Householders and building managers want the outside of tall windows cleaned without leaning out. An appliance brand, which sells through large retailers and reopens prices every year, asks for a mains-fed twin-disc window cleaning robot with two spray tanks, and its remote. Vacuum holds it on framed windows while its two round mops turn and walk it across the glass.

It works on upright panes, indoors and out, in damp air and with common glass cleaners. It must walk with its body upright or level. If the mains fails, it must stay on the glass until someone fetches it; if it still comes off, a 5 mm safety rope must catch it. The remote must work from either side of the pane. Users change the cloths by hand and refill the tanks without tools. A blocked spray outlet must be replaceable without opening the body.

The brand supplies the adapter: 24 V, with a 5.5 x 2.5 mm barrel plug locked by an M8 x 0.75 nut. IEC 60335-1 applies.

The maker is a small-appliance firm with its own moulding shop, tool room and assembly lines. Suppliers nearby offer machining, pressings, die casting, extrusion, rubber, foam and textile work, circuit boards, motors and batteries.

| Item | Target or limit |
|---|---|
| Volume | 50,000 a year |
| Robot, without cord and plug | at most 320 x 160 x 85 mm |
| Robot, dry | at most 1.2 kg |
| Water | 35 ml in each tank |
| Resistance to sliding, cloth friction 0.5 | 2.5 times the filled weight |
| The same without mains | 1.5 times, for 15 minutes |
| Cleaning rate | 1 m² in 2.5 minutes |
| Rope shock | 750 N |
| Supply | 24 V, 90 W |
| Price ex works, without adapter | at most US$48 |

# The design

**1. What the glass has to carry**

I plan for 1.06 kg dry and 70 g of water, so the filled robot weighs 11 N. It needs 27.5 N of sliding resistance on mains and 16.5 N without. With the body level and one mop gripping, the weight hangs 73 mm from that mop's axis: 11 N x 0.073 m = 0.8 N m.

**2. Mop size follows from grip and drag**

The mops are 144 mm across on axes 146 mm apart, which makes the robot 290 mm long. I reckon with 2,800 Pa on a sealed circle of 120 mm. Each mop then presses with 32 N, and the pair resist 2 x 32 x 0.5 = 32 N.

- Mops of 120 mm, sealed on 96 mm, would resist only 20 N.
- Mops of 158 mm would just fit the length, but each would drag with about 1.3 N m.

At 144 mm the stiff cloth ring bears at a mean radius of about 59 mm, so a wiping mop drags with 32 x 0.5 x 0.059 = 0.94 N m. I rate each drive at 1 N m, with 2 N m peak.

**3. One fan in the middle**

A fan for each mop would keep one vacuum if the other mop lost its seal, but it doubles motor, impeller and driver. The price decides for one fan. Both mops therefore share one vacuum, and a bad leak at either weakens both.

The impeller is 64 mm across. At 21,300 rpm its rim runs at 71 m/s, and 2,800 Pa is under half of air density times speed squared. The fan takes about 15 mN m at its top speed of 22,000 rpm, or 35 W at the shaft, from a 55 W brushless motor. Interleaved rings under the impeller hinder exhaust from running back to the inlet. Impeller and shroud are glass-filled PBT, which withstands glass cleaner.

**4. Turning a mop that also has to hold still**

A spur train of about 60:1 takes two or three stages and runs back easily. A worm does it in one: a brass worm on a 62-tooth acetal wheel, module 0.7. The price also rules out brushless gearmotors with encoders, so each drive is a brushed 385 motor.

- **Torque:** at an estimated efficiency of 0.59, 1 N m asks 1/(62 x 0.59) = 27 mN m of a motor that stalls at 85. The 2 N m peak asks 55.
- **Speed:** at 27 mN m the motor can still turn at about 5,100 rpm, or 82 rpm at the mop. I run it at 70.
- **Thrust:** the 2 N m peak puts 2/0.0217 = 92 N along the worm. A 684 ball bearing takes it both ways, and the motor floats in its cradle so that its own bush does not.
- **Mop shaft:** it is 8 mm steel in a 688 bearing below and a 686 above. At peak the wheel loads the upper bearing with up to about 64 N. Two flange-head screws hold the lower bearing down against the upward push: 32 N from the vacuum and, at peak, 0.055/0.0028 = 20 N from the worm.
- **Disc:** a steel washer on the shaft's 6.2 mm square drives the twelve vanes, so the plastic hub is spared the torque.

The worm alone does not quite lock. With the body level, about 0.3 x 0.8/62 N m = 4 mN m reaches the motor, whose drag must hold it. That drag has still to be measured, and the worm's lead cut if it falls short.

**5. Water beside the mops**

One tank at an end would put its weight and spray far from the middle. Two equal tanks fit the waist, one on each flank. Their outlets, 46.5 mm from the centreline, look at glass that the mops leave free: the nearest mop edge is 14.5 mm from the outlet's axis. A piezo mesh sprays without a pump, and a felt wick along the tank feeds it while the body is upright. With the body level, the lower tank's wick loses the water when the tank is still more than half full, so the felt needs a branch to each long wall. Two screws under the robot release the mesh, but its leads plug in inside the body.

**6. Losing the mains, and falling**

Four lithium cells of 0.65 Ah feed only fan and logic. At 16,500 rpm the vacuum falls to about 1,680 Pa, which leaves 19 N. At 1.8 A the pack lasts 22 minutes. A leak makes the fan ask for more, and at 2.4 A a pack aged to 80% of its capacity would last only 13. The controller therefore limits the pack to 2 A: 0.8 x 0.65/2 h = 15.6 minutes. Where a leak would take 2.4 A to keep the 19 N, 2 A still keeps about 19 x (2/2.4)^(2/3) = 16.8 N.

The rope eye is part of the base: a loop 5 mm thick and 15 mm deep, rounded where the rope lies so that it cannot cut it, with two ribs leading the pull inward. A loop of 4 x 12 mm would bear an estimated 45 MPa at 750 N, against a yield of about 55. That margin is too small for the last thing that stops a fall. The loop bends with a mean radius of 6 mm instead of 5.5, so it bears 45 x 6/5.5 x (4/5)² x 12/15 = 25 MPa. Each rib takes half the pull: 375/(2.4 x 13.8) = 11 MPa.

**7. A body in three layers**

- **Base:** carries drives, tanks, battery and rope. It is PC-ABS V0 for toughness and fire safety.
- **Air cover:** closes the vacuum ducts and gear pockets, and holds the upper bearings, fan and main board. It is also PC-ABS V0.
- **Shell:** white PC-ABS V0, because it holds the socket with its 3.5 A and plain ABS would burn on after a fault there. It has a grille in each flank for the exhaust. Its DC socket stands upright in a niche, so the plug stays within the mop's outline.

**8. Commands through the pane**

One infrared receiver sits under the black top panel. A second looks at the glass through a clear window in the base. The remote's stop key halts the mops and leaves the fan running. A tilt sensor steers, and rising motor current shows the window frame, which saves encoders and bumpers.

**9. Leads**

Leads run above the air cover to plugs on the main board, and none crosses a turning joint. The fan's leads lie in a channel under its seat. The shell's leads are long enough for it to lie beside the base. A silicone tube takes the vacuum to the pressure sensor.

**Making, at 50,000 a year**

- **Injection moulding:** all housings, discs, rings, wheels, tanks and fan parts, with draft on ribs and bosses. Shaft bearing seats are bored after moulding.
- **Turning:** worms and shafts; the shafts' squares are then milled.
- **Stamping:** motor plates and disc washers.
- **Rubber moulding:** plugs, atomiser seats and key mat.
- **Die cutting:** gaskets, disc seals and wicks.
- **Forming and sewing:** mop cloths.
- **Ultrasonic welding:** tank lids and impeller shroud.
- **Bought:** motors, bearings, battery, atomisers, socket, connectors and screws. Circuit boards are made to order.

Paired pieces share one design, which serves both ends or flanks.

**Assembly**

1. Press the lower bearings into the base; add keeper screws, shafts and wheels.
2. Lay in the finished motor and worm units, then the light window.
3. Screw down the air cover with its bearings and gasket.
4. Set in the welded tanks, one of which holds the light window down.
5. Fit fan, hood, battery and main board, and plug in the leads.
6. Plug in the finished shell and screw it on from below.
7. Fit seals, discs, washers and centre screws, then snap on the cloth rings.

For service, the cloth rings pull off. The shell's screws are then reached through the openings of the discs.

**Check against the brief**

| Target | Verdict |
|---|---|
| 50,000 a year | Not shown: the processes suit it, but cavities, cycle times and line hours have to be worked out |
| 320 x 160 x 85 mm | Met: 290 x 144 x 75.3 mm |
| 1.2 kg dry | Met: 1.06 kg planned |
| 35 ml a tank | Met: 17.3 x 125 x 16.3 mm gives 35 ml, and the lid adds room; with the body level, neither tank can spray all of it |
| 2.5 times the weight | To be tested: 32/11 = 2.9 with both mops still. While one wipes, the other alone gives 16/11 = 1.5; if the brand wants 2.5 then too, the vacuum must rise to about 4,800 Pa, which takes stronger drives and, within 90 W, tighter seals |
| 1.5 times for 15 minutes | To be tested with an aged and cold pack and a leaking seal: 1.7, for 19 to 22 minutes with a new pack and 15.6 at worst with an aged one; a leak can bring it down to 16.8/11 = 1.5 |
| 1 m² in 2.5 minutes | To be tested |
| Walking with the body level | To be tested once the turning directions are settled |
| 750 N rope shock | To be tested, also on a base soaked in glass cleaner: 25 MPa against about 55; the 7 mm hole takes the 5 mm rope |
| 24 V, 90 W | To be tested: 3.5 A x 24 V = 84 W is an estimate; from 3.6 A, or 86 W, the circuit has to throttle the drives |
| Adapter plug | To be tested: the socket's thread matches, but the niche takes a nut of at most 12 mm across; the brand must give its nut's size |
| Remote from both sides | To be tested through coated glass |
| Damp air and glass cleaner | To be tested, above all on the PC and PC-ABS parts |
| Cloths and refilling by hand | Refilling met: a tab pulls the plug from a 34 x 6.6 mm filler. Cloths to be tested: the rings snap off without tools, but the force on each disc's six leaves isn't worked out |
| Spray outlet replaced from outside | Missed: the mesh comes out, but a new one must be soldered to the old leads or the body opened. Its leads need a splash-proof plug within reach once the guard is off; the room for it has to be worked out |
| IEC 60335-1 | To be tested; shell and fan hood are flame-retardant PC-ABS like the base, which costs a little more than plain ABS and adds 13 g |
| US$48 | Not costed, which must be done before release; one fan, brushed motors, no encoders and paired pieces serve it |

These weak spots stay open:

- A gripping cloth resists turning with only about 0.94 N m, against 0.8 from a level body, and it carries weight too. The wiping mop's drag must work against gravity, not with it, or the grip would face 1.7 N m. How the controller picks the turning direction by tilt has to be worked out.
- The drive motors get no pause. Fan exhaust cools them, and a thermal protector is the last resort. Their winding temperature has to be calculated, and more air led to them if it is too high.
- The rope eye reaches 3 mm beyond the mop's circle, so it can meet a frame before the cloth does. Unless trials show that the edge still gets clean, the loop must be reshaped.

The model that follows still has the mesh leads that plug in inside. I hold back its release until they are changed, because the brief demands it.

design.py (build123d, millimetres) builds the pieces and their assembly, and ends with product, the parts list, where each made piece names the folder of its shop programs. Part 1 of 3:

FILE: design.py
"""Twin-disc window cleaning robot with two spray tanks, and its remote. The pane is z = 0."""
import math

from build123d import *


DRAFT = 0.6  # degrees, on ribs, bosses and inner walls
BOTH_ENDS = [Rot(0, 0, 0), Rot(0, 0, 180)]  # the B end is the A end, turned round

# Mops, rings and discs
AXIS_Y = 73
MOP_R, MOP_H, PILE = 72, 14, 4
MOP_EDGE = 6
MOP_SEAM_Z = 7  # the hem is sewn on as a binding
RING_R, RING_TOP = 58, 21.5
RING_BORE_R, RING_LIP_R, RING_PLATE, CATCH_R = 56, 50.8, 2, 55.4
RING_TEETH, TOOTH_R, TOOTH_W, TOOTH_Z = 72, 53.2, 2, (9, 10.3)  # shoulder and point
RIM_R, PIPS, PIP_R, PIP_H = 69.5, 36, 62, 0.8  # the rim stretches the cloth by 2%
DISC_R, DISC_TOP, DISC_WALL = 52.6, 19.5, 2.2
LUGS, LUG_R, LUG_W, LUG_Z = 12, 55.2, 2.5, (7.8, 6.3)  # shoulder and point
LEAF_T, LEAF_H, LEAF_ANGLE = 1.5, 6, 15  # a spring leaf on every second lug
NUB_R, NUB_Z, NUB_ANGLE = 55.95, 18.6, 3
VANES, VANE_T, DISC_OPENING_R = 12, 1.6, (24, 46)
SHAFT_Z, WASHER_R, WASHER_T, WASHER_SLOT = 9, (7.3, 14), 1.5, 1.55
HUB_R, HUB_Z = 6.5, SHAFT_Z + WASHER_T
SEAL_R, SEAL_T, SEAL_RIB = (47.5, 52.3), 5, 1.4

# Base: height and radius of each edge, outside and inside
BASE_HALF, SEAM_Z, UNDER_Z, FLOOR_Z = 70, 41.5, 23, 25.5
BASE_OUT = [(UNDER_Z, 58.5), (28, 64), (SEAM_Z, 65)]
BASE_IN = [(FLOOR_Z, 57.4), (29, 61.6), (SEAM_Z, 62.5)]
TONGUE_Z, TONGUE_R, RIM_PLAY = 39.5, 63.6, 0.2
RIB_TOP, RIB_T = 51, 1.9
PLENUM_R, DUCT_X, DUCT_Y, POCKET_R = 20, (-27, 7.5), 60, 23.5
PLENUM_Y, PLENUM_CORNER = 10.8, 4  # it draws back behind each motor
PORT_X, PORT_R = (-25.5, -5), (26, 45)
BAY_X, BAY_Y = (18.5, 30.5), (56, 95)  # room of the worm
EYE_ANGLE, EYE_AT, EYE_HOLE, EYE_T, EYE_H = 47, 68.5, 7, 5, 15  # rope eye
EYE_RIB_R, EYE_RIB_T = (44, 39.6), 2.4  # where the two ribs behind it end
WINDOW_AT, WINDOW_BOARD, WINDOW_BOARD_T, WINDOW_BOARD_Z = (52, -24.8), (8, 18.8), 0.8, 21.8
WINDOW_Z, WINDOW_WALL, WINDOW_PLAY, WINDOW_TAB = 15.3, 1.2, 0.15, (5, 1.5)
WINDOW_LEADS, WINDOW_PITCH, WINDOW_WAYS = (-1.5, -5.5), 1.27, 5  # on its board

# Shell: height, end radius, end centre and half width at the waist of each crease
SHELL_SIDE = [(SEAM_Z, 65, 70, 65), (42.6, 64.9, 70, 64.9), (46, 62, 69, 62), (65.5, 55, 65.5, 42.5), (69.2, 51, 58.5, 40.5)]
SHELL_CROWN = [SHELL_SIDE[-1], (72.3, 42.5, 49.3, 37.3), (74.5, 34.4, 39.5, 34.4)]
ROOM_SIDE = [(38, 62.5, 70, 62.5), (42, 62.3, 70, 62.3), (45.2, 59.7, 69, 59.6), (64.1, 52.8, 65.3, 40.3), (66.9, 49.8, 58.3, 38.7)]
ROOM_CROWN = [ROOM_SIDE[-1], (69.4, 43, 50.5, 36), (71, 37, 43.5, 34)]
# Scoop in each flank: x, floor height, half length of the floor, end radius, height of the arch
SCOOP = [(42, 47, 35.5, 4.2, 61), (64, 46.6, 61, 9.7, 78)]
SCOOP_BACK = [(40, 44.8, 36.5, 5.8, 62.2), (64, 44.4, 64.5, 12.2, 81)]
VENTS, VENT_PITCH, VENT_W, VENT_Z, VENT_H = 11, 6.35, 2.6, 50.6, (4.4, 8.4)
GRILLE_PLAY = 0.1  # the scoop's roof overhangs, so it is a moulding of its own with a seam
EAR_AT, EAR_Z, EAR_W = (36.5, 45), (57, 59), 7
SOCKET_AT, SOCKET_Z, SOCKET_THREAD, SOCKET_FLATS = (54.4, 83.8), (42.5, 44.5), 8, 7.2
NICHE_R, NICHE_TURN, NICHE_FLARE, NICHE_WALL = 6, 20, 20, 1.9  # the plug stands upright in it, inside the mop's outline

# Panel and button
PANEL_R, PANEL_HALF, PANEL_Z, TOP_Z = 33.4, 39.5, 73, 75
LEDGE_R, PANEL_GATE_Y = 29.5, -10
NOTCH_W, NOTCH_GAP = 7, 0.55  # beside a cover's gate: room for its stub, and for a blade to lift the cover
BUTTON_Y, BUTTON_TOP, RIM_W, RIM_TOP = 52.5, 75.3, 1.4, 75.1
BUTTON_CORNERS = [(-12.5, -8.3), (12.5, -8.3), (15.5, 0.5), (0, 9.5), (-15.5, 0.5)]
BUTTON_PLAY, BUTTON_TRAVEL, FLANGE_T = 0.2, 1, 1.1
SWITCH_W, SWITCH_BODY_H, SWITCH_H, PLUNGER_D = 6, 3.5, 5, 3.5  # long-travel tactile switch 6 x 6 x 5
SWITCH_PRELOAD = 0.3  # of its 1.3 of travel; it keeps the button against the rim
PANEL_BOARD_Z, PANEL_BOARD_Y, PANEL_BOARD_R = 64.6, (39.5, 66), 28.5
PANEL_SCREWS = [(-21, 50), (21, 50)]
RIBBON_AT, RIBBON_PITCH, RIBBON_WAYS = (-11, 41.5), 2, 6

# Worm drive, 62 : 1
MODULE, TEETH, PRESSURE_ANGLE, BACKLASH = 0.7, 62, 20, 0.16
WORM_PITCH_D, WORM_Z, WHEEL_W, WHEEL_LAND = 5.6, 39.5, 8, 4.4
WHEEL_R, THROAT_DEPTHS = 23, (-1, 0, 1, 2, 3)  # sections of the teeth, below the worm's axis
WORM_X = (MODULE * TEETH + WORM_PITCH_D) / 2
LEAD = math.pi * MODULE
WORM_TIP_D, WORM_ROOT_D = WORM_PITCH_D + 2 * MODULE, WORM_PITCH_D - 2.5 * MODULE
THREAD_T = 0.4 * LEAD  # the brass thread is thin, so that the acetal teeth are thick
WORM_GROOVE = LEAD - THREAD_T - 2.5 * MODULE * math.tan(math.radians(PRESSURE_ANGLE))  # width at the root
WORM_START, WORM_THREAD, WORM_RELIEF, WORM_BEARING_AT, WORM_END = -18.6, 6.5, 9.8, 15, 20.7  # from the point of mesh
WORM_NECK, WORM_RELIEF_D, WORM_JOURNAL, WORM_BORE_D, WORM_DRILL = 5.2, 3.8, 3.99, 2.28, 1.75
WORM_LIP, WORM_LIP_D, WORM_FLOAT = 1.7, 7.6, 0.15  # the lips that locate the bearing both ways
CLIP, CLIP_GROOVE_W = (3.2, 7, 0.6), 0.65  # DIN 6799: groove, outside, thickness
LOWER_BEARING, UPPER_BEARING, WORM_BEARING = (8, 10.6, 16, 5), (6, 8.2, 13, 5), (4, 5.6, 9, 4)  # 688, 686, 684: bore, inner ring, outside, width
SEAT_PRESS, SEAT_STOCK = 0.06, 0.4  # on the diameter; the shafts' bearing seats are bored after moulding
KEEPER_X, KEEPER_L, KEEPER_FLANGE = 10.9, 6.5, (7.5, 0.6)  # two DIN 968 screws hold each lower bearing down against the vacuum
KEEPER_GAP, KEEPER_PAD_R, KEEPER_PAD_H = 0.1, 2.8, 1.2  # their bosses end below the outer ring; pads under the floor keep their holes blind
FLATS, COLLAR_D, COLLAR_H = 6.2, 10, 2  # a square drives wheel and disc
COLLAR_Z, SHOULDER_Z, UPPER_BEARING_Z = FLOOR_Z + LOWER_BEARING[3], 46.2, 46.5
SHAFT_TOP, SHAFT_THREAD, SHAFT_TAP_DEPTH = 51.3, 4, 10
UPPER_JOURNAL = 5.98  # 5.988 when plated: it slides into its bearing
MOTOR_D, MOTOR_L, MOTOR_Y, MOTOR_BOSS, MOTOR_SHAFT = 27.7, 37.8, 51.8, (10, 2), (2.3, 12)  # 385 can
MOTOR_SCREWS, MOTOR_TAGS, MOTOR_THREAD = (-8, 8), (-9, 9), 2.5  # 385 can
WORM_BORE_DEPTH = MOTOR_Y + MOTOR_SHAFT[1] - AXIS_Y - WORM_START  # the shaft is pressed home on its floor
PLATE_W, PLATE_H, PLATE_T, PLATE_HOLES = 24, 24.8, 1.2, (10.1, 2.7)
PLATE_FLOAT = 0.7, 0.4  # room of motor and plate along the worm, backward and forward, so that only the ball bearing takes the thrust

# Air cover and fan
DECK_Z, DECK_TOP, DECK_HOLE_R = 52, 54, 19.5
DECK_CORNERS = [(-30.5, -3.5), (11, -3.5), (11, 49.8), (38.8, 49.8), (38.8, 77), (33.5, 81), (33.5, 97.6), (-22, 97.6), (-33, 87), (-33, 67), (-38.8, 62), (-38.8, 54), (-33, 50), (-33, 33), (-38.8, 29),
                (-38.8, 21), (-30.5, 17)]
GASKET_IN, GASKET_OUT, GASKET_T = 0.5, 2.8, 1.5  # about the duct's inner edge
SEAT_GASKET_R, SEAT_GASKET_T, SEAT_GASKET_SINK = (20.3, 23.3), 1, 0.7
FAN_R, SEAT_TOP, INLET_R, FAN_EAR_R = 37.5, 56, 19, 3.8
FAN_MOTOR_D, FAN_MOTOR_L, FAN_SHAFT = 24, 25, (3, 10)  # 2425 can
IMPELLER_R, BLADES, BLADE_T, BLADE_R, BLADE_WRAP = 32, 9, 1.4, 15.5, 58
SHROUD_Z, BLADE_Z, IMPELLER_Z, IMPELLER_TOP, IMPELLER_BORE = 57.3, 58.7, 64.2, 65.7, 2.97
SEAT_BAFFLES, SHROUD_BAFFLE, BAFFLE_T, BAFFLE_H = (21.8, 25), 23.4, 1, 0.8  # radii and section of the labyrinth round the inlet
WELD_DEPTH, WELD_SHEAR = 0.5, 0.12  # each blade is welded into a groove of the shroud, which is so much narrower a side
HOOD_TOP, HOOD_WALL, OUTLETS, OUTLET_W, OUTLET_H = 68.2, 1.7, (-14, 2), 7.5, 7.5  # they face the vents, not the board
COOLING_R, COOLING_ANGLES = 25.5, (18, 62)  # notches in the seat that blow on the drive motors
CHANNEL_ANGLE, CHANNEL_END, CHANNEL_W, CHANNEL_Z = -72, 42, 4.2, 52.1  # for the fan's leads
NIPPLE_D, NIPPLE_H, TUBE_D = 3, 4, 4  # for silicone tube 2.5 x 4

# Screws for plastics: 2.9 and 2.2
BOSS_R, PILOT, CLEAR = 3.1, 2.4, 3.3
SMALL_BOSS_R, SMALL_PILOT, SMALL_CLEAR = 2.3, 1.8, 2.6
COVER_SCREWS = [(-35, 58), (-19.4, 92.4), (34.4, 73)]  # at each end
HOOD_SCREWS = [(0, 42.5), (-35, 25)]  # at each end
SHELL_SCREWS, WELL_Z, WELL_R = [(-40, 87), (40, 87)], (53, 55), 3.1  # at each end

# Tanks, 35 ml each, about the flank at +x. The far one repeats the near one
FACE_X, FACE_HALF, FACE_Z = (43.3, 57.5), (28, 47.5), 47.4
PLUG_X, PLUG_L, PLUG_W, PLUG_T, TAB_W, TAB_END = 50.7, 42, 11.6, 1, 5.5, 28.5
TAB_L, TAB_T = 13, 1.5
TANK_X, TANK_HALF, TANK_WALL, LID_Z, LID_TOP = (39.7, 59.6), 64, 1.3, 43.1, 44.4
FILLER_L, FILLER_W, FILLER_Z = 34, 6.6, 44.4
NOZZLE_X, BELLY_R, NOZZLE_R, NOZZLE_Z, OUTLET_D = 46.5, 12, (9, 10.2), 22.9, 5
ATOMISER_D, ATOMISER_Z, GUARD_R, GUARD_Z, LEAD_SLOT = 16, 23.8, 11.4, 21.5, 3
GUARD_T, GUARD_SCREW, GUARD_EAR_R, GUARD_EAR_Z, GUARD_BOSS_TOP = 1.2, (4.2, 13.8), 2.8, 23.5, 32.4
BEAD_R, BEAD_H, BREATHER_D = (6.6, 7.8), 0.4, 0.5
WICK_T, WICK_H, WICK_PRESS, WICK_RIBS = 3, 5, 0.3, (-54, -30, -6, 6, 30, 54)
DIRECTOR_H, DIRECTOR_W, LID_PLAY = 0.4, 0.6, 0.1  # the ridge on the tank's rim that melts in the weld

# Main board, battery and plugs
BOARD_T, BOARD_Z = 1.6, 57.6
BOARD_CORNERS = [(42, -50), (42, -79), (35, -83), (35, -98), (22, -111), (-24, -111), (-24, -96), (-35, -96), (-35, -83), (-42, -79), (-42, -50)]
BOARD_SCREWS, BOARD_POSTS = [(-30, -65.5), (29, -68), (0, -94)], [(-3, -62), (27, -86), (-18, -90), (22, -62)]
PH, EH, XH = (2, 3.9, 7.6, 4.8), (2.5, 5, 8.2, 4.2), (2.5, 4.9, 11.5, 6.1)  # JST side entry: pitch, width over the pins, depth, height
PH_TOP, ZH_TOP = (2, 3.9, 6, 4.5), (1.5, 3, 4.5, 3.5)  # JST top entry, likewise
PLUG_PROUD, PLUG_Y = 2, -50
PLUGS = {"atomiser left": -30.4, "motor B": -22.6, "supply": -11.3, "fan": 12.7, "motor A": 22.6, "atomiser right": 30.4}
PANEL_PLUG_AT, WINDOW_PLUG_AT, BATTERY_PLUG_AT = (-1.4, -58), (4.2, -56), (-24, -102.5)
SENSOR_AT, SENSOR_H, SENSOR_PORTS, SENSOR_PORT = (4, -104.5), 5, [(-0.9, -3.1), (0.7, 3.1)], (3.1, 3.6)  # XGZP6897D
SENSOR = Location((*SENSOR_AT, BOARD_Z), 90) * Rot(0, 180, 0)  # it hangs under the board, beyond the air cover
NIPPLE_AT = tuple((SENSOR * Pos(SENSOR_PORTS[0])).position)[:2]
BATTERY, BATTERY_Y, BATTERY_PLAY, TAPE_T = (48, 20, 30), 108, 1, 0.5  # it lifts out at the end opposite the board

# Remote
REMOTE_W, REMOTE_L, REMOTE_AT, REMOTE_TURN = 41, 158, (-181, -42), -39
KEY_D, PAD_D, OK_D, KEY_PLAY, PAD_Y = 10.6, 32.4, 14.6, 0.45, 39.8
KEYS = [(-9.8, 64.5), (9.8, 64.5), (-9.8, 15), (9.8, 15), (0, 4), (-9.8, -6.8), (9.8, -6.8)]
PAD_KEYS = [(0, PAD_Y), (0, PAD_Y + 12), (0, PAD_Y - 12), (-12, PAD_Y), (12, PAD_Y)]
LIGHT_AT, LIGHT_D = (-13.1, 74.3), 1.5
REMOTE_H, REMOTE_WALL, MAT_T, KEY_TOP, REMOTE_BOARD_T = 15, 1.6, 1.2, 16.4, 1.2
MAT_Z = REMOTE_H - REMOTE_WALL - MAT_T
KEY_STEM, KEY_TRAVEL, WEB_RUN, WEB_RISE, WEB_T = 0.7, 1.1, 1.5, 1.1, 0.5  # conical webs
PILL_D, PILL_T, PAD_FEET_R = 4, 0.4, 9.6
STEM_Z = MAT_Z + KEY_TRAVEL + PILL_T
REMOTE_BOARD_Z = MAT_Z - REMOTE_BOARD_T
REMOTE_BOARD_W, REMOTE_BOARD_Y, MAT_Y = 36.4, (-14.5, 76.5), (-14.5, 72.3)
REMOTE_SCREWS, DOOR_SCREW, REMOTE_WELL_Z, DOOR_Y = [(0, 62), (0, -8.5)], (0, -73.4), (2.2, 3.7), -16
BACK_PLAY, BACK_GATE_Y = 0.15, 29
REMOTE_POSTS = [(x, y) for x in (-15, 15) for y in (-6, 18, 40, 62)]
CELL_D, CELL_L, CELL_BAY_D = 10.3, 44.3, 10.6  # AAA to IEC 60086
CELL_X, CELL_Y, CELL_Z = 5.9, -43.5, 7.3
CELL_WALL_Y, CELL_WALL_T, CELL_WALL_Z = 24.85, 1.3, 3
CONTACT_T = 0.2  # spring strip
DIODE_Y, DIODE_Z, DIODE_WINDOW, DIODE_LEADS, REMOTE_WIRE_Y = 71.5, 9, 3.6, (1.27, 70.25), -12


def post(z0, z1, r, draft=DRAFT, mode=Mode.ADD):
    """A round boss or hole at the current places: r at z0, narrowing toward z1."""
    tip = r - abs(z1 - z0) * math.tan(math.radians(draft))
    with Locations((0, 0, (z0 + z1) / 2)):
        if draft:
            Cone(*((r, tip) if z1 > z0 else (tip, r)), abs(z1 - z0), mode=mode)
        else:
            Cylinder(r, abs(z1 - z0), mode=mode)


def hole(z0, z1, d, draft=0):
    post(z0, z1, d / 2, draft, Mode.SUBTRACT)


def raise_from(sketch, z0, z1, draft=DRAFT, mode=Mode.ADD):
    """Extrudes a plan from z0, narrowing toward z1."""
    faces = [Pos(0, 0, z0) * (face if face.normal_at().Z * (z1 - z0) > 0 else -face) for face in sketch.faces()]
    return extrude(faces, abs(z1 - z0), taper=draft, mode=mode)


def drafted(plan, grow, z0, z1, draft=DRAFT, mode=Mode.ADD):
    """The same for a plan that is a function of its own offset."""
    lean = abs(z1 - z0) * math.tan(math.radians(draft))
    return loft([Pos(0, 0, z0) * plan(grow), Pos(0, 0, z1) * plan(grow - lean)], ruled=True, mode=mode)


def span(xs, ys, radius=0, mode=Mode.ADD):
    """A rectangle between two x and two y, in the current sketch."""
    with Locations((sum(xs) / 2, sum(ys) / 2)):
        size = abs(xs[1] - xs[0]), abs(ys[1] - ys[0])
        RectangleRounded(*size, radius, mode=mode) if radius else Rectangle(*size, mode=mode)


def patch(xs, ys, radius=0, places=(Pos(),)):
    with BuildSketch() as plan:
        with Locations(*places):
            span(xs, ys, radius)
    return plan.sketch


def oval(half, r, z=0, x=0):
    with BuildSketch(Plane.XY.offset(z)) as plan:
        with Locations((x, 0)):
            SlotCenterToCenter(2 * half, 2 * r, rotation=90)
    return plan.sketch


def notch(edge, y):
    return patch((edge - 1, edge + NOTCH_GAP), (y - NOTCH_W / 2, y + NOTCH_W / 2), 0.4)


def half_section(*points):
    with BuildSketch(Plane.XZ) as section:
        Polygon(*points, align=None)
    return section.sketch


def annulus(inner, outer):
    with BuildSketch() as plan:
        Circle(outer)
        Circle(inner, mode=Mode.SUBTRACT)
    return plan.sketch


def at_both_ends(points):
    return [(s * x, s * y) for s in (1, -1) for x, y in points]


def along_worm(y0, y1, r, mode=Mode.SUBTRACT):
    """A cylinder on the axis of each worm."""
    with Locations(*[end * Location((WORM_X, (y0 + y1) / 2, WORM_Z), (90, 0, 0)) for end in BOTH_ENDS]):
        Cylinder(r, y1 - y0, mode=mode)


# ---- Mops

def make_mop_cloth():
    with BuildPart() as cloth:
        post(0, MOP_SEAM_Z, MOP_R, 0)
        fillet(cloth.edges().sort_by(Axis.Z)[0], MOP_EDGE)
        hole(PILE, MOP_SEAM_Z, 2 * (MOP_R - PILE))
        fillet(cloth.edges().filter_by_position(Axis.Z, PILE, PILE), MOP_EDGE - PILE)
    return cloth.part


def make_mop_hem():
    roll = MOP_H - MOP_SEAM_Z
    with BuildPart() as hem:
        with BuildSketch(Plane.XZ):
            with Locations((MOP_R - roll, MOP_SEAM_Z)):
                Circle(roll)
                Circle(roll - PILE, mode=Mode.SUBTRACT)
            span((MOP_R - roll, MOP_R), (MOP_SEAM_Z, MOP_H), mode=Mode.INTERSECT)
            span((RING_R + 0.1, MOP_R - roll), (MOP_H - PILE, MOP_H))
        revolve(axis=Axis.Z)
    return hem.part


def prong(radii, width, root, shoulder, point):
    """An upright rib with a pointed end, on +x."""
    lean = abs(shoulder - root) * math.tan(math.radians(DRAFT))
    rows = (root, 0, width / 2), (shoulder, lean, width / 2 - lean), (point, lean + 0.05, 0.1)
    return loft([Pos(0, 0, z) * patch((radii[0] + inset, radii[1] - inset), (-half, half)) for z, inset, half in rows], ruled=True, mode=Mode.PRIVATE)


def make_cloth_ring():
    """The bead in its mouth snaps over the disc's leaves, and its teeth take the disc's lugs at any angle."""
    rim, deck, hem, mouth = RIM_R, PILE + RING_PLATE, MOP_H - PILE, RING_BORE_R + 0.2
    bead = NUB_Z + NUB_R - CATCH_R
    with BuildPart() as ring:
        revolve(half_section((RING_LIP_R, PILE), (rim - 1.6, PILE), (rim, deck), (rim - 0.05, hem - 2), (rim - 1.4, hem), (rim - 2.4, hem), (rim - 2.5, deck), (RING_R, deck), (RING_R - 0.25, RING_TOP),
                             (mouth, RING_TOP), (CATCH_R, bead + 0.3), (CATCH_R, bead), (mouth, bead + CATCH_R - mouth), (RING_BORE_R, deck), (RING_LIP_R, deck)), Axis.Z)
        with PolarLocations(0, RING_TEETH, 180 / RING_TEETH):
            add(prong((TOOTH_R, RING_BORE_R + 0.5), TOOTH_W, deck, *TOOTH_Z))
        with PolarLocations(PIP_R, PIPS):  # bite into the cloth's back, and turn it
            post(PILE, PILE - PIP_H, 0.9, 25)
    return ring.part


def shaft_section(play=0.0):
    with BuildSketch() as plan:
        Circle(LOWER_BEARING[0] / 2 + play)
        Rectangle(FLATS + 2 * play, FLATS + 2 * play, mode=Mode.INTERSECT)
    return plan.sketch


def disc_leaf():
    """A leaf along the rim, with a nub at its free end: 30 degrees to let the ring on, 45 to let it off."""
    inner, foot = LUG_R - LEAF_T, DISC_TOP - LEAF_H
    rise = NUB_R - LUG_R + 0.1
    with BuildPart() as leaf:
        revolve(half_section((inner, DISC_TOP), (inner + 0.09, foot), (LUG_R - 0.1, foot), (LUG_R - 0.01, DISC_TOP)), Axis.Z, LEAF_ANGLE)
        nub = half_section((LUG_R - 0.1, NUB_Z + rise), (NUB_R, NUB_Z), (LUG_R - 0.1, NUB_Z - rise / math.tan(math.radians(30))), (inner + 0.5, NUB_Z))
        revolve(Rot(0, 0, LEAF_ANGLE - NUB_ANGLE) * nub, Axis.Z, NUB_ANGLE)
    return leaf.part


def make_suction_disc():
    under, rim_z = DISC_TOP - DISC_WALL, PILE + RING_PLATE
    with BuildPart() as disc:
        post(DISC_TOP, rim_z, DISC_R)
        hole(rim_z, under, 2 * (DISC_R - DISC_WALL), DRAFT)
        with BuildSketch() as openings:
            add(annulus(*DISC_OPENING_R))
            with PolarLocations(0, VANES // 2, angular_range=180):
                Rectangle(2 * DISC_R, 5, mode=Mode.SUBTRACT)
            fillet(openings.vertices(), 2)
        raise_from(openings.sketch, under, DISC_TOP, 0, Mode.SUBTRACT)
        post(under, HUB_Z, HUB_R)
        vanes = PolarLocations(0, VANES).local_locations
        raise_from(patch((HUB_R - 1, DISC_R - 1), (-VANE_T / 2, VANE_T / 2), places=vanes), under, rim_z)
        raise_from(patch((HUB_R + 3, RING_LIP_R - 0.7), (-0.65, 0.65), places=vanes), rim_z, PILE + 0.2)  # they carry the cloth
        hole(rim_z, HUB_Z, 2 * WASHER_R[0] + 1.8, 2)  # room for the washer
        with PolarLocations(0, LUGS, 180 / LUGS):
            add(prong((DISC_R - 1, LUG_R), LUG_W, DISC_TOP, *LUG_Z))
        with PolarLocations(0, LUGS // 2, 180 / LUGS):
            add(disc_leaf())
        bore = (DISC_TOP, 0.45), (DISC_TOP - 0.3, 0.15), (HUB_Z, 0.06)
        loft([Pos(0, 0, z) * shaft_section(play) for z, play in bore], ruled=True, mode=Mode.SUBTRACT)
    return disc.part


def make_disc_washer():
    """It sits on the shaft's square and drives the twelve vanes, so that no torque passes through the plastic hub or the screw."""
    root, tip = WASHER_R
    with BuildPart() as washer:
        with BuildSketch() as plan:
            Circle(tip)
            with PolarLocations(root + tip / 2, VANES):
                SlotOverall(tip, WASHER_SLOT, mode=Mode.SUBTRACT)
            fillet(plan.vertices().sort_by_distance((0, 0, 0))[-2 * VANES:], 0.8)
            RectangleRounded(FLATS + 0.06, FLATS + 0.06, 0.5, mode=Mode.SUBTRACT)
        extrude(amount=WASHER_T)
    return washer.part


def make_disc_seal():
    with BuildPart() as seal:
        extrude(annulus(*SEAL_R), SEAL_T)
    return seal.part


# ---- Drives

def make_disc_shaft():
    r, top, collar = LOWER_BEARING[0] / 2, UPPER_JOURNAL / 2, COLLAR_Z + COLLAR_H
    with BuildPart() as shaft:
        revolve(half_section((0, SHAFT_Z), (r - 0.3, SHAFT_Z), (r, SHAFT_Z + 0.3), (r, COLLAR_Z), (COLLAR_D / 2, COLLAR_Z), (COLLAR_D / 2, collar), (r, collar),
                             (r, SHOULDER_Z - 0.3), (r - 0.3, SHOULDER_Z), (top, SHOULDER_Z), (top, SHAFT_TOP - 0.5), (top - 0.5, SHAFT_TOP), (0, SHAFT_TOP)), Axis.Z)
        flats = patch((-r - 1, r + 1), (FLATS / 2, r + 2), places=PolarLocations(0, 4).local_locations)
        raise_from(flats, SHAFT_Z, DISC_TOP, 0, Mode.SUBTRACT)
        raise_from(flats, collar, SHOULDER_Z, 0, Mode.SUBTRACT)
        hole(SHAFT_Z, SHAFT_Z + SHAFT_TAP_DEPTH, SHAFT_THREAD)
        hole(SHAFT_Z, SHAFT_Z + SHAFT_TAP_DEPTH + 2.5, 3.3)
    return shaft.part


def hobbed(r, depth, side):
    """The angle from the middle of a tooth gap to its flank, at a radius and a depth below the worm's axis: as far as the thread sweeps while the wheel rolls by."""
    pitch, widest = MODULE * TEETH / 2, -1
    for step in range(-400, 401):
        turn = step / 1000
        across = WORM_X - r * math.cos(turn)
        radius = math.hypot(across, depth)
        if radius <= WORM_TIP_D / 2 + MODULE / 4 + 0.01:
            flank = (THREAD_T + BACKLASH) / 2 + (WORM_PITCH_D / 2 - radius) * math.tan(math.radians(PRESSURE_ANGLE)) - side * LEAD * math.atan2(depth, across) / (2 * math.pi)
            widest = max(widest, turn + (flank - r * math.sin(turn)) / pitch)
    return widest


def wheel_outline(depth):
    """A section of the teeth. Each gap is as wide as any below it, so that the wheel leaves a plain mould."""
    below = max(depth, 0)
    root = WORM_X - math.sqrt((WORM_TIP_D / 2 + MODULE / 4) ** 2 - below ** 2)
    tip = min(WHEEL_R, WORM_X - math.sqrt(max((WORM_ROOT_D / 2 + MODULE / 4) ** 2 - below ** 2, 0)))
    flanks = {side: [(r, side * max(hobbed(r, lower, side) for lower in THROAT_DEPTHS if lower >= depth)) for r in (root, 0.6 * root + 0.4 * tip, tip)] for side in (-1, 1)}
    point = lambda gap, r, angle: Vector(r, 0).rotate(Axis.Z, 360 * (gap + 0.5) / TEETH + math.degrees(angle))
    with BuildSketch() as plan:
        with BuildLine():
            add([edge for k in range(TEETH) for edge in (
                Edge.make_three_point_arc(*[point(k, *at) for at in flanks[-1][::-1]]), Edge.make_line(point(k, *flanks[-1][0]), point(k, *flanks[1][0])),
                Edge.make_three_point_arc(*[point(k, *at) for at in flanks[1]]), Edge.make_line(point(k, *flanks[1][2]), point(k + 1, *flanks[-1][2])))])
        make_face()
    return plan.sketch


def make_worm_wheel():
    """Half-throated: the lower half of each tooth wraps round the worm and touches it along a line; the upper half is straight."""
    rim_r, web = MODULE * (TEETH / 2 - 4), 1.2
    sections = [wheel_outline(depth) for depth in THROAT_DEPTHS]
    with BuildPart() as wheel:
        rows = zip((-WHEEL_W / 2, *THROAT_DEPTHS, WHEEL_W / 2), (sections[0], *sections, sections[-1]))
        loft([Pos(0, 0, WORM_Z - depth) * section for depth, section in rows], ruled=True)
        for side, end in ((-1, COLLAR_Z + COLLAR_H), (1, SHOULDER_Z - 0.5)):
            hole(WORM_Z + side * WHEEL_W / 2, WORM_Z + side * web, 2 * rim_r, 2)
            post(WORM_Z + side * web, end, HUB_R - 0.3)
            raise_from(patch((HUB_R - 1, rim_r + 0.5), (-0.7, 0.7), places=PolarLocations(0, 6).local_locations), WORM_Z + side * web, WORM_Z + side * (WHEEL_W / 2 - 0.5))
        bore = (COLLAR_Z + COLLAR_H, 0.04), (WORM_Z - WHEEL_LAND / 2, -0.02), (WORM_Z + WHEEL_LAND / 2, -0.02), (SHOULDER_Z, 0.04)  # tight in the middle, drafted to each end
        loft([Pos(0, 0, z) * shaft_section(play) for z, play in bore], ruled=True, mode=Mode.SUBTRACT)
    return wheel.part


def make_worm():
    """Single start, right hand; z = 0 is the point of mesh."""
    tip, root, neck, relief, journal = WORM_TIP_D / 2, WORM_ROOT_D / 2, WORM_NECK / 2, WORM_RELIEF_D / 2, WORM_JOURNAL / 2
    flare = (tip + 0.1 - root) * math.tan(math.radians(PRESSURE_ANGLE))
    groove = half_section((root, -WORM_GROOVE / 2), (tip + 0.1, -WORM_GROOVE / 2 - flare), (tip + 0.1, WORM_GROOVE / 2 + flare), (root, WORM_GROOVE / 2))
    turn = Solid.sweep(groove.face(), Wire([Edge.make_helix(LEAD, LEAD, root)]), is_frenet=True)
    with BuildPart() as worm:
        revolve(half_section((0, WORM_START), (neck - 0.3, WORM_START), (neck, WORM_START + 0.3), (neck, -WORM_RELIEF), (relief, -WORM_RELIEF), (relief, -WORM_THREAD), (tip, -WORM_THREAD),
                             (tip, WORM_THREAD), (relief, WORM_THREAD), (relief, WORM_RELIEF), (neck, WORM_RELIEF),
                             (neck, WORM_BEARING_AT), (journal, WORM_BEARING_AT), (journal, WORM_END - 0.3), (journal - 0.3, WORM_END), (0, WORM_END)), Axis.Z)
        for k in range(-4, 4):
            add(Pos(0, 0, k * LEAD) * turn, mode=Mode.SUBTRACT)
        hole(WORM_START, WORM_START + WORM_BORE_DEPTH, WORM_BORE_D)
        hole(WORM_START, WORM_START + WORM_BORE_DEPTH + 0.55, WORM_DRILL)
        hole(WORM_START, WORM_START + 0.4, WORM_BORE_D + 0.6, 45)  # lead-in
        clip = WORM_BEARING_AT + WORM_BEARING[3]
        raise_from(annulus(CLIP[0] / 2, tip), clip, clip + CLIP_GROOVE_W, 0, Mode.SUBTRACT)
    return worm.part


def make_motor_plate():
    with BuildPart() as plate:
        with BuildSketch():
            RectangleRounded(PLATE_H, PLATE_W, 1)
            Circle(PLATE_HOLES[0] / 2, mode=Mode.SUBTRACT)
            with Locations(*[(x, 0) for x in MOTOR_SCREWS]):
                Circle(PLATE_HOLES[1] / 2, mode=Mode.SUBTRACT)
        extrude(amount=PLATE_T)
    return plate.part


# ---- Base and air cover

def plenum_plan(r, grow=0.0):
    with BuildSketch() as plan:
        Circle(r)
        with Locations(*BOTH_ENDS):
            span((DUCT_X[1] + grow, 2 * r), (PLENUM_Y + grow, 2 * r), PLENUM_CORNER - grow, Mode.SUBTRACT)
    return plan.sketch


def duct_plan(grow=0.0):
    """The vacuum room: a plenum under the fan, and a duct to each disc beside its motor."""
    with BuildSketch() as plan:
        add(plenum_plan(PLENUM_R + grow, grow))
        with Locations(*BOTH_ENDS):
            span((DUCT_X[0] - grow, DUCT_X[1] + grow), (-grow, DUCT_Y + grow), 3 + grow)
            with Locations((0, AXIS_Y)):
                Circle(POCKET_R + RIB_T - 0.2 - grow, mode=Mode.SUBTRACT)
    return plan.sketch


def pocket_plan(wall):
    """The walls round the wheels and their worms."""
    with BuildSketch() as plan:
        with Locations(*BOTH_ENDS):
            span((BAY_X[0] - wall, BAY_X[1] + wall), (BAY_Y[0], BAY_Y[1] + wall))
            with Locations((0, AXIS_Y)):
                Circle(POCKET_R + wall)
        Rectangle(2 * BASE_HALF, 2 * BATTERY_Y - BATTERY[1] - 0.2, mode=Mode.INTERSECT)  # a flat for the battery
    return plan.sketch


def worm_bearing_block(grow):
    with BuildSketch() as plan:
        with Locations(*BOTH_ENDS):
            span((BAY_X[0] - grow, BAY_X[1] + grow), (AXIS_Y + WORM_BEARING_AT - WORM_LIP, BAY_Y[1] + grow))
            with Locations((0, AXIS_Y)):
                Circle(POCKET_R - 0.4, mode=Mode.SUBTRACT)
    return plan.sketch


def worm_seats():
    """Half seats for each worm's bearing, which takes its thrust both ways, and for its motor."""
    front = AXIS_Y + WORM_BEARING_AT
    along_worm(front - WORM_FLOAT, front + WORM_BEARING[3], WORM_BEARING[2] / 2)
    along_worm(front - WORM_LIP - 0.5, BAY_Y[1] - 0.15, WORM_LIP_D / 2)
    along_worm(MOTOR_Y - MOTOR_L - PLATE_FLOAT[0], MOTOR_Y + PLATE_FLOAT[1], MOTOR_D / 2 + 0.1)


def plate_sockets(root, mouth, edge, front):
    """The slots that hold each motor plate by its corners."""
    wide = PLATE_W / 2 + 0.1
    raise_from(patch((WORM_X - wide - 1.7, WORM_X + wide + 1.7), (MOTOR_Y - 2, MOTOR_Y + PLATE_T + front), places=BOTH_ENDS), root, mouth)
    raise_from(patch((WORM_X - wide - 0.1, WORM_X + wide + 0.1), (MOTOR_Y - PLATE_FLOAT[0], MOTOR_Y + PLATE_T + PLATE_FLOAT[1]), places=BOTH_ENDS), mouth, edge, 0.5, Mode.SUBTRACT)
    raise_from(patch((WORM_X - 4, WORM_X + 4), (MOTOR_Y, MOTOR_Y + PLATE_T + 3), places=BOTH_ENDS), mouth, edge, 0.5, Mode.SUBTRACT)


def rope_eye():
    """A deep loop on the wall, rounded where the rope lies."""
    with BuildPart() as eye:
        with BuildSketch() as plan:
            SlotCenterPoint((EYE_AT - 10, 0), (EYE_AT, 0), EYE_HOLE + 2 * EYE_T)
            SlotCenterPoint((EYE_AT - 10, 0), (EYE_AT, 0), EYE_HOLE, mode=Mode.SUBTRACT)
        raise_from(plan.sketch, SEAM_Z, SEAM_Z - EYE_H)
        fillet([edge for end in (0, -1) for edge in eye.faces().sort_by(Axis.Z)[end].inner_wires()[0].edges()], 1.5)
    return eye.part


def eye_ribs():
    """They lead the rope's pull from the legs of the eye into the floor, the battery's wall and the corner of the gearbox."""
    with BuildPart() as ribs:
        for side, r in zip((1, -1), EYE_RIB_R):
            leg = side * (EYE_HOLE + EYE_T) / 2
            raise_from(patch((r, EYE_AT), (leg - EYE_RIB_T / 2, leg + EYE_RIB_T / 2)), FLOOR_Z - 0.5, TONGUE_Z - RIM_PLAY)
    return ribs.part


def window_plan(grow=0.0):
    x, y = (size / 2 + grow for size in WINDOW_BOARD)
    return patch((-x, x), (-y, y), 1 + grow)


def window_tabs(grow=0.0):
    x, y = WINDOW_TAB[0] / 2 + grow, WINDOW_BOARD[1] / 2 + WINDOW_PLAY + WINDOW_WALL + WINDOW_TAB[1] + grow
    return patch((-x, x), (-y, y), 0.5)


def window_channel():
    half = WINDOW_PITCH * WINDOW_WAYS / 2 + 0.2
    return patch((TANK_X[0] - 2 - WINDOW_AT[0], 0), (WINDOW_LEADS[1] - half, WINDOW_LEADS[1] + half), 0.5)


def make_light_window():
    """A clear cup in the floor, through which the remote and the status lights work from the other side of the pane. The tank holds it down."""
    with BuildPart() as window:
        drafted(window_plan, WINDOW_PLAY + WINDOW_WALL, FLOOR_Z, WINDOW_Z)
        fillet(window.edges().group_by(Axis.Z)[0], 1)
        raise_from(window_tabs(), FLOOR_Z, FLOOR_Z - WINDOW_WALL, 0)
        drafted(window_plan, WINDOW_PLAY, FLOOR_Z, WINDOW_BOARD_Z, mode=Mode.SUBTRACT)
        drafted(window_plan, -0.3, WINDOW_BOARD_Z, WINDOW_Z + WINDOW_WALL, mode=Mode.SUBTRACT)
        raise_from(window_channel(), FLOOR_Z, FLOOR_Z - WINDOW_WALL, 0, Mode.SUBTRACT)
    return window.part


def make_base():
    eye = Location((0, BASE_HALF, 0), EYE_ANGLE)
    with BuildPart() as room:
        loft([oval(BASE_HALF, r, z) for z, r in BASE_IN], ruled=True)
        add(eye * eye_ribs(), mode=Mode.SUBTRACT)
    with BuildPart() as walls:
        raise_from(duct_plan(RIB_T), FLOOR_Z, RIB_TOP, 0.5)
        raise_from(pocket_plan(RIB_T), FLOOR_Z, RIB_TOP, 0.5)
        raise_from(duct_plan(), RIB_TOP, FLOOR_Z, 0.5, Mode.SUBTRACT)
        with Locations((0, AXIS_Y), (0, -AXIS_Y)):
            hole(RIB_TOP, FLOOR_Z, 2 * POCKET_R, DRAFT)
        raise_from(patch(BAY_X, BAY_Y, places=BOTH_ENDS), RIB_TOP, FLOOR_Z, 0.5, Mode.SUBTRACT)
        raise_from(patch((WORM_X - MOTOR_D / 2 - 0.8, TANK_X[0]), (MOTOR_Y - 10, BAY_Y[0] + 4), places=BOTH_ENDS), RIB_TOP, FLOOR_Z, 0.5, Mode.SUBTRACT)
    with BuildPart() as coring:  # under each worm's bearing
        raise_from(patch(BAY_X, (AXIS_Y + WORM_BEARING_AT + 0.6, BAY_Y[1] - 0.3), 1.5, BOTH_ENDS), UNDER_Z, WORM_Z - 4.2, 1)
        along_worm(AXIS_Y, BAY_Y[1], WORM_BEARING[2] / 2 + RIB_T)
    with BuildPart() as base:
        loft([oval(BASE_HALF, r, z) for z, r in BASE_OUT], ruled=True)
        add(eye * rope_eye())
        add(room.part, mode=Mode.SUBTRACT)
        raise_from(oval(BASE_HALF, TONGUE_R + RIM_PLAY), SEAM_Z, TONGUE_Z - RIM_PLAY, 0, Mode.SUBTRACT)
        add(walls.part)

        # drives
        raise_from(worm_bearing_block(0.8), FLOOR_Z, WORM_Z)
        plate_sockets(FLOOR_Z, WORM_Z - 6.5, WORM_Z - PLATE_H / 2, 2.7)
        raise_from(patch((DUCT_X[1] + 1, TANK_X[0] - 0.6), (MOTOR_Y - 25, MOTOR_Y - 23.2), places=BOTH_ENDS), FLOOR_Z, WORM_Z - 6)
        worm_seats()
        add(coring.part, mode=Mode.SUBTRACT)
        with Locations((0, AXIS_Y), (0, -AXIS_Y)):
            post(FLOOR_Z, COLLAR_Z - KEEPER_GAP, LOWER_BEARING[2] / 2 + 2.2)
            with PolarLocations(KEEPER_X, 2):
                post(FLOOR_Z, COLLAR_Z - KEEPER_GAP, BOSS_R)
                post(UNDER_Z, UNDER_Z - KEEPER_PAD_H, KEEPER_PAD_R)
                hole(COLLAR_Z, COLLAR_Z - KEEPER_L - 0.7, PILOT, DRAFT)
            hole(FLOOR_Z, COLLAR_Z, LOWER_BEARING[2] - SEAT_PRESS)
            hole(UNDER_Z, FLOOR_Z, LOWER_BEARING[2] - 2.8)
            with Locations((0, 0, COLLAR_Z)):
                Cone(LOWER_BEARING[2] / 2 - 0.5, LOWER_BEARING[2] / 2 + 1.3, 1.8, mode=Mode.SUBTRACT)
            for r0, r1 in ((SEAL_R[0] - SEAL_RIB - 0.1, SEAL_R[0] - 0.1), (SEAL_R[1] + 0.1, SEAL_R[1] + SEAL_RIB + 0.1)):  # the seal's groove
                add(revolve(half_section((r0, UNDER_Z), (r0 + 0.1, UNDER_Z - 2), (r1 - 0.1, UNDER_Z - 2), (r1, UNDER_Z)), Axis.Z, mode=Mode.PRIVATE))
        with BuildSketch() as port:
            with Locations((0, AXIS_Y)):
                add(annulus(*PORT_R))
            span(PORT_X, (0, DUCT_Y - 3), mode=Mode.INTERSECT)
            fillet(port.vertices(), 1.5)
        for end in BOTH_ENDS:
            raise_from(end * port.sketch, UNDER_Z, FLOOR_Z, 0, Mode.SUBTRACT)

        # bosses, cored from below, and wells for the shell's screws
        for x, y in (COVER_SCREWS[0], HOOD_SCREWS[1]):
            raise_from(patch((x, DUCT_X[0] - 1), (y - 0.9, y + 0.9), places=BOTH_ENDS), FLOOR_Z, RIB_TOP - 3)
        with Locations(*at_both_ends(COVER_SCREWS + HOOD_SCREWS)):
            post(FLOOR_Z, DECK_Z, BOSS_R + 0.25)
            hole(DECK_Z, DECK_Z - 9, PILOT, DRAFT)
            hole(UNDER_Z, DECK_Z - 11, 3.4, DRAFT)
        with Locations(*at_both_ends(SHELL_SCREWS)):
            post(FLOOR_Z, WELL_Z[1] + 1.5, WELL_R + 2.1)
            hole(UNDER_Z, WELL_Z[0], 2 * WELL_R + 0.6, DRAFT)
            hole(WELL_Z[0], WELL_Z[1], CLEAR)
            hole(WELL_Z[1] + 1.5, WELL_Z[1], 2 * BOSS_R + 0.6, 8)  # centres the shell's boss

        # tanks and battery
        with BuildSketch() as openings:
            with Locations(*at_both_ends([(NOZZLE_X, 0)])):
                Circle(GUARD_R + 0.2)
                add(guard_ears(NOTCH_GAP))
        raise_from(openings.sketch, UNDER_Z, FLOOR_Z + 1, 0, Mode.SUBTRACT)
        raise_from(patch((NOZZLE_X - BELLY_R - 3.6, NOZZLE_X), (-LEAD_SLOT / 2, LEAD_SLOT / 2), 1, BOTH_ENDS), UNDER_Z, FLOOR_Z, 0, Mode.SUBTRACT)
        for side in (1, -1):
            raise_from(patch((TANK_X[0] + 3, TANK_X[1] - 6), (side * (TANK_HALF + 0.1), side * (TANK_HALF + 1.6)), places=BOTH_ENDS), FLOOR_Z, FLOOR_Z + 3)
            raise_from(patch((side * (BATTERY[0] / 2 + 0.6), side * (BATTERY[0] / 2 + 2.2)), (BAY_Y[1] + 1, BATTERY_Y + 6)), FLOOR_Z, FLOOR_Z + 12)
        back = BATTERY_Y + BATTERY[1] / 2 + BATTERY_PLAY  # room for the cells to swell
        raise_from(patch((-15, 15), (back, back + 1.6)), FLOOR_Z, FLOOR_Z + 12)

        # light window, and the nipple that takes the pressure tube
        raise_from(Pos(WINDOW_AT) * window_plan(2 * WINDOW_PLAY + WINDOW_WALL), UNDER_Z, FLOOR_Z + 1, 0, Mode.SUBTRACT)
        for recess in (window_tabs(NOTCH_GAP), window_channel()):  # the gate's stub on a tab has room
            raise_from(Pos(WINDOW_AT) * recess, FLOOR_Z, FLOOR_Z - WINDOW_WALL, 0, Mode.SUBTRACT)
        with Locations(NIPPLE_AT):
            post(FLOOR_Z, FLOOR_Z + NIPPLE_H, NIPPLE_D / 2 + 0.1, 1)
            hole(FLOOR_Z + NIPPLE_H, UNDER_Z, 1.2, DRAFT)
    return base.part


def make_cover_gasket():
    with BuildPart() as gasket:
        with BuildSketch():
            add(duct_plan(GASKET_OUT))
            add(duct_plan(-GASKET_IN), mode=Mode.SUBTRACT)
        extrude(amount=GASKET_T)
    return gasket.part


def make_air_cover():
    with BuildPart() as cover:
        with BuildSketch() as deck:
            Circle(SEAT_GASKET_R[1] + 1.7)
            with Locations(*BOTH_ENDS):
                Polygon(*DECK_CORNERS, align=None)
            add(plenum_plan(DECK_HOLE_R, -GASKET_IN), mode=Mode.SUBTRACT)
        raise_from(deck.sketch, DECK_Z, DECK_TOP, 0)
        raise_from(annulus(SEAT_GASKET_R[0] - 0.3, SEAT_GASKET_R[1] + 0.3), DECK_TOP, DECK_TOP - SEAT_GASKET_SINK, 0, Mode.SUBTRACT)
        raise_from(worm_bearing_block(-0.15), DECK_Z, WORM_Z + 0.05)
        plate_sockets(DECK_Z, WORM_Z + 6.5, DECK_Z, 1.9)
        worm_seats()
        raise_from(patch((WORM_X - 7.5, WORM_X + 7.5), (MOTOR_Y - 3, MOTOR_Y + PLATE_FLOAT[1]), places=BOTH_ENDS), DECK_Z - 3, DECK_TOP, 0, Mode.SUBTRACT)
        raise_from(patch((WORM_X - 4, WORM_X + 4), (AXIS_Y + WORM_BEARING_AT + 0.4, BAY_Y[1] - 1.7), places=BOTH_ENDS), DECK_TOP, WORM_Z + 6.3, 1, Mode.SUBTRACT)
        with Locations((0, AXIS_Y), (0, -AXIS_Y)):
            post(DECK_Z, UPPER_BEARING_Z, UPPER_BEARING[2] / 2 + 2)
            hole(UPPER_BEARING_Z, UPPER_BEARING_Z + UPPER_BEARING[3], UPPER_BEARING[2] - SEAT_PRESS)
            hole(UPPER_BEARING_Z, DECK_Z, UPPER_BEARING[2] - 1.6, 5)
            hole(UPPER_BEARING_Z, UPPER_BEARING_Z + 2.4, UPPER_BEARING[2] + 0.6, 8)  # lead-in
            rim = revolve(half_section((POCKET_R - 1.6, DECK_Z), (POCKET_R - 1.5, DECK_Z - 3), (POCKET_R - 0.5, DECK_Z - 3), (POCKET_R - 0.1, RIB_TOP - 0.5), (POCKET_R - 0.08, DECK_Z)), Axis.Z, 150, mode=Mode.PRIVATE)
        with Locations(*[end * Location((0, AXIS_Y, 0), (0, 0, 50)) for end in BOTH_ENDS]):  # spigots that centre the cover in the pockets
            add(rim)
        with Locations(*at_both_ends(COVER_SCREWS + HOOD_SCREWS)):
            hole(DECK_Z, DECK_TOP, CLEAR)
        with Locations(*BOARD_SCREWS):
            post(DECK_TOP, BOARD_Z, SMALL_BOSS_R + 0.1)
            hole(BOARD_Z, DECK_Z, SMALL_PILOT, DRAFT)
        with Locations(*BOARD_POSTS):
            post(DECK_TOP, BOARD_Z, 1.2, 2)
        toward_plug = [Rot(0, 0, CHANNEL_ANGLE)]  # the fan's leads lie in an open channel, under the seat's gasket
        raise_from(patch((DECK_HOLE_R, CHANNEL_END + 1.5), (-CHANNEL_W / 2 - 1.5, CHANNEL_W / 2 + 1.5), 1, toward_plug), DECK_Z, CHANNEL_Z - 1.5, 0)
        raise_from(patch((DECK_HOLE_R - 2, CHANNEL_END), (-CHANNEL_W / 2, CHANNEL_W / 2), 1, toward_plug), DECK_TOP, CHANNEL_Z, 0, Mode.SUBTRACT)
    return cover.part


# ---- Fan

def make_seat_gasket():
    with BuildPart() as gasket:
        extrude(annulus(*SEAT_GASKET_R), SEAT_GASKET_T)
    return gasket.part


def fan_plan():
    with BuildSketch() as plan:
        Circle(FAN_R)
        for x, y in at_both_ends(HOOD_SCREWS):
            SlotCenterPoint((0.9 * x, 0.9 * y), (x, y), 2 * FAN_EAR_R)
        with Locations(*at_both_ends(HOOD_SCREWS)):
            Circle(CLEAR / 2, mode=Mode.SUBTRACT)
    return plan.sketch


def baffle(r, root, tip):
    """A ring of the labyrinth that keeps the fan's exhaust from running back to its inlet."""
    inner, outer = r - BAFFLE_T / 2, r + BAFFLE_T / 2
    return half_section((inner, root), (inner + 0.05, tip), (outer - 0.05, tip), (outer, root))

def make_fan_seat():
    sleeve = FAN_MOTOR_D / 2 + 0.05
    with BuildPart() as seat:
        raise_from(fan_plan(), DECK_TOP, SEAT_TOP, 0)
        hole(DECK_TOP, SEAT_TOP, 2 * INLET_R)
        with PolarLocations(0, 2, COOLING_ANGLES[0]):
            notch_section = half_section((COOLING_R, DECK_TOP), (FAN_R + 1, DECK_TOP), (FAN_R + 1, SEAT_TOP), (COOLING_R, SEAT_TOP))
            add(revolve(notch_section, Axis.Z, COOLING_ANGLES[1] - COOLING_ANGLES[0], mode=Mode.PRIVATE), mode=Mode.SUBTRACT)
        for r in SEAT_BAFFLES:
            revolve(baffle(r, SEAT_TOP, SEAT_TOP + BAFFLE_H), Axis.Z)
        post(SEAT_TOP, DECK_TOP - 7, sleeve + 1.6)
        ribs = PolarLocations(0, 4).local_locations
        raise_from(patch((sleeve + 0.5, INLET_R + 1), (-0.9, 0.9), places=ribs), SEAT_TOP, DECK_TOP, 0)
        raise_from(patch((sleeve + 0.5, DECK_HOLE_R - 0.15), (-0.9, 0.9), places=ribs), DECK_TOP, DECK_Z, 1)  # centre it in the cover
        hole(DECK_TOP - 7, DECK_TOP, 2 * sleeve + 0.15, DRAFT)
        hole(DECK_TOP, SEAT_TOP, 8.2)
        with Locations(*[(x, 0) for x in MOTOR_SCREWS]):
            hole(DECK_TOP, SEAT_TOP, PLATE_HOLES[1])
    return seat.part


def blade_plan(thickness):
    """Blades lean back from a turn about +z."""
    polar = lambda r, a: (r * math.cos(math.radians(a)), r * math.sin(math.radians(a)))
    with BuildSketch() as blades:
        with PolarLocations(0, BLADES):
            SlotArc(Edge.make_three_point_arc(polar(BLADE_R, 0), polar(23, -0.6 * BLADE_WRAP), polar(IMPELLER_R - 0.8, -BLADE_WRAP)), thickness)
    return blades.sketch


def make_impeller():
    with BuildPart() as impeller:
        post(IMPELLER_Z, IMPELLER_TOP, IMPELLER_R, 0)
        raise_from(blade_plan(BLADE_T), IMPELLER_Z, SHROUD_Z + 0.4, 1)
        raise_from(annulus(INLET_R - 0.05, IMPELLER_R + 1), SHROUD_Z, BLADE_Z - WELD_DEPTH, 0, Mode.SUBTRACT)  # the step centres the shroud
        post(IMPELLER_Z, SEAT_TOP + 1, 3.6)
        hole(SEAT_TOP, DECK_TOP + FAN_SHAFT[1], IMPELLER_BORE)  # blind: it is pressed home on the shaft's end
        hole(SEAT_TOP + 1, SEAT_TOP + 1.4, IMPELLER_BORE + 0.7, 45)
    return impeller.part


def make_impeller_shroud():
    with BuildPart() as shroud:
        revolve(half_section((INLET_R, SEAT_TOP + 0.5), (INLET_R + 1.4, SEAT_TOP + 0.5), (INLET_R + 1.8, SHROUD_Z), (IMPELLER_R, SHROUD_Z), (IMPELLER_R, BLADE_Z), (INLET_R, BLADE_Z)), Axis.Z)
        revolve(baffle(SHROUD_BAFFLE, SHROUD_Z, SHROUD_Z - BAFFLE_H), Axis.Z)
        edge = BLADE_T - 2 * (IMPELLER_Z - BLADE_Z) * math.tan(math.radians(1))
        raise_from(blade_plan(edge - 2 * WELD_SHEAR), BLADE_Z, BLADE_Z - WELD_DEPTH, 0, Mode.SUBTRACT)
    return shroud.part


def hood_outlets():
    with BuildPart() as outlets:
        for end in (0, 180):
            for angle in OUTLETS:
                with BuildSketch(Plane.YZ.rotated((0, 0, end + angle)).offset(FAN_R - 5)):
                    with Locations((0, SEAT_TOP)):
                        Trapezoid(OUTLET_W, OUTLET_H, 85, align=(Align.CENTER, Align.MIN))
        extrude(amount=6)
    return outlets.part


def make_fan_hood():
    inner, under = FAN_R - HOOD_WALL, HOOD_TOP - HOOD_WALL
    with BuildPart() as hood:
        raise_from(fan_plan(), SEAT_TOP, SEAT_TOP + 2, 0)
        revolve(half_section((0, SEAT_TOP + 2), (FAN_R, SEAT_TOP + 2), (FAN_R - 0.2, HOOD_TOP - 2), (FAN_R - 2.2, HOOD_TOP), (0, HOOD_TOP)), Axis.Z)
        revolve(half_section((0, SEAT_TOP), (inner, SEAT_TOP), (inner - 0.2, under - 1), (inner - 1.2, under), (0, under)), Axis.Z, mode=Mode.SUBTRACT)
        add(hood_outlets(), mode=Mode.SUBTRACT)
    return hood.part


# ---- Shell, grilles, panel and button

def crease(z, r, half, waist):
    """One crease of the shell: two half circles, and flanks that draw in to the waist."""
    edges = []
    for s in (1, -1):
        edges.append(Edge.make_three_point_arc((s * r, s * half, z), (0, s * (half + r), z), (-s * r, s * half, z)))
        edges.append(Edge.make_spline([(-s * r, s * half, z), (-s * waist, 0, z), (-s * r, -s * half, z)], [(0, -s * half, 0)] * 3, parameters=[0, 1, 2], scale=False))
    return Face(Wire(edges))


def lens(x, floor, half, r, top):
    """One section of the scoop: a straight floor, round ends and an arch."""
    angle = math.radians(62)
    foot, tip = Vector(x, half, floor), Vector(x, half + r, floor + r)
    shoulder = Vector(x, half + r * math.cos(angle), floor + r + r * math.sin(angle))
    other = lambda p: Vector(p.X, -p.Y, p.Z)
    ways = [(0, -math.sin(angle), math.cos(angle)), (0, -1, 0), (0, -math.sin(angle), -math.cos(angle))]
    return Face(Wire([Edge.make_line(other(foot), foot), Edge.make_three_point_arc(foot, tip, shoulder),
                      Edge.make_spline([shoulder, (x, 0, top), other(shoulder)], ways), Edge.make_three_point_arc(other(shoulder), other(tip), other(foot))]))


def shell_body(side, crown, shrink=0.0):
    with BuildPart() as body:
        loft([crease(z, r - shrink, half, waist - shrink) for z, r, half, waist in side], ruled=True)
        loft([crease(z, r - shrink, half, waist - shrink) for z, r, half, waist in crown])
    return body.part


def scoop_body(rows):
    with BuildPart() as body:
        loft([lens(*row) for row in rows], ruled=True)
    return body.part


def niche_plan(grow=0.0):
    r, flare = NICHE_R + grow, math.radians(NICHE_FLARE)
    x, y = -r * math.sin(flare), r * math.cos(flare)
    with BuildSketch() as plan:
        with Locations(Location(SOCKET_AT, NICHE_TURN)):
            Circle(r)
            Polygon((x, -y), (x + 18, -y - 18 * math.tan(flare)), (x + 18, y + 18 * math.tan(flare)), (x, y), align=None)
    return plan.sketch


def socket_section(play=0.0):
    with BuildSketch() as plan:
        Circle(SOCKET_THREAD / 2 + play)
        Rectangle(SOCKET_FLATS + 2 * play, 2 * SOCKET_THREAD, mode=Mode.INTERSECT)
    return plan.sketch


def make_shell():
    with BuildPart() as bosses:
        with Locations(*at_both_ends(SHELL_SCREWS)):
            post(68, WELL_Z[1], BOSS_R + 0.14)
            hole(WELL_Z[1], 66.5, PILOT, DRAFT)
        with Locations(*at_both_ends([EAR_AT, (-EAR_AT[0], EAR_AT[1])])):
            post(72, EAR_Z[1], SMALL_BOSS_R + 0.1)
            hole(EAR_Z[1], 70, SMALL_PILOT, DRAFT)
        drafted(niche_plan, NICHE_WALL + 0.5, 70, SOCKET_Z[0], 1)
    with BuildPart() as shell:
        add(shell_body(SHELL_SIDE, SHELL_CROWN))
        raise_from(oval(BASE_HALF, TONGUE_R), SEAM_Z, TONGUE_Z, 0)
        add(shell_body(ROOM_SIDE, ROOM_CROWN) - bosses.part, mode=Mode.SUBTRACT)
        with Locations(*BOTH_ENDS):
            add(scoop_body(SCOOP), mode=Mode.SUBTRACT)
        drafted(niche_plan, 0.45, 70, SOCKET_Z[1], 1, Mode.SUBTRACT)
        raise_from(Pos(SOCKET_AT) * socket_section(0.1), *SOCKET_Z, 0, Mode.SUBTRACT)  # its flats keep the socket from turning
        raise_from(oval(PANEL_HALF, PANEL_R + 0.15), PANEL_Z, TOP_Z, 0, Mode.SUBTRACT)
        raise_from(notch(PANEL_R, PANEL_GATE_Y), PANEL_Z, TOP_Z, 0, Mode.SUBTRACT)
        raise_from(oval(PANEL_HALF, LEDGE_R), PANEL_Z - 3, PANEL_Z, 0, Mode.SUBTRACT)
    return shell.part


def tank_face(grow=0.0):
    with BuildSketch() as plan:
        Polygon((FACE_X[0], -FACE_HALF[0]), (FACE_X[1], -FACE_HALF[1]), (FACE_X[1], FACE_HALF[1]), (FACE_X[0], FACE_HALF[0]), align=None)
        fillet(plan.vertices().group_by(Axis.X)[0], 8)
        fillet(plan.vertices().group_by(Axis.X)[-1], 1.5)
        if grow:
            offset(amount=grow)
    return plan.sketch
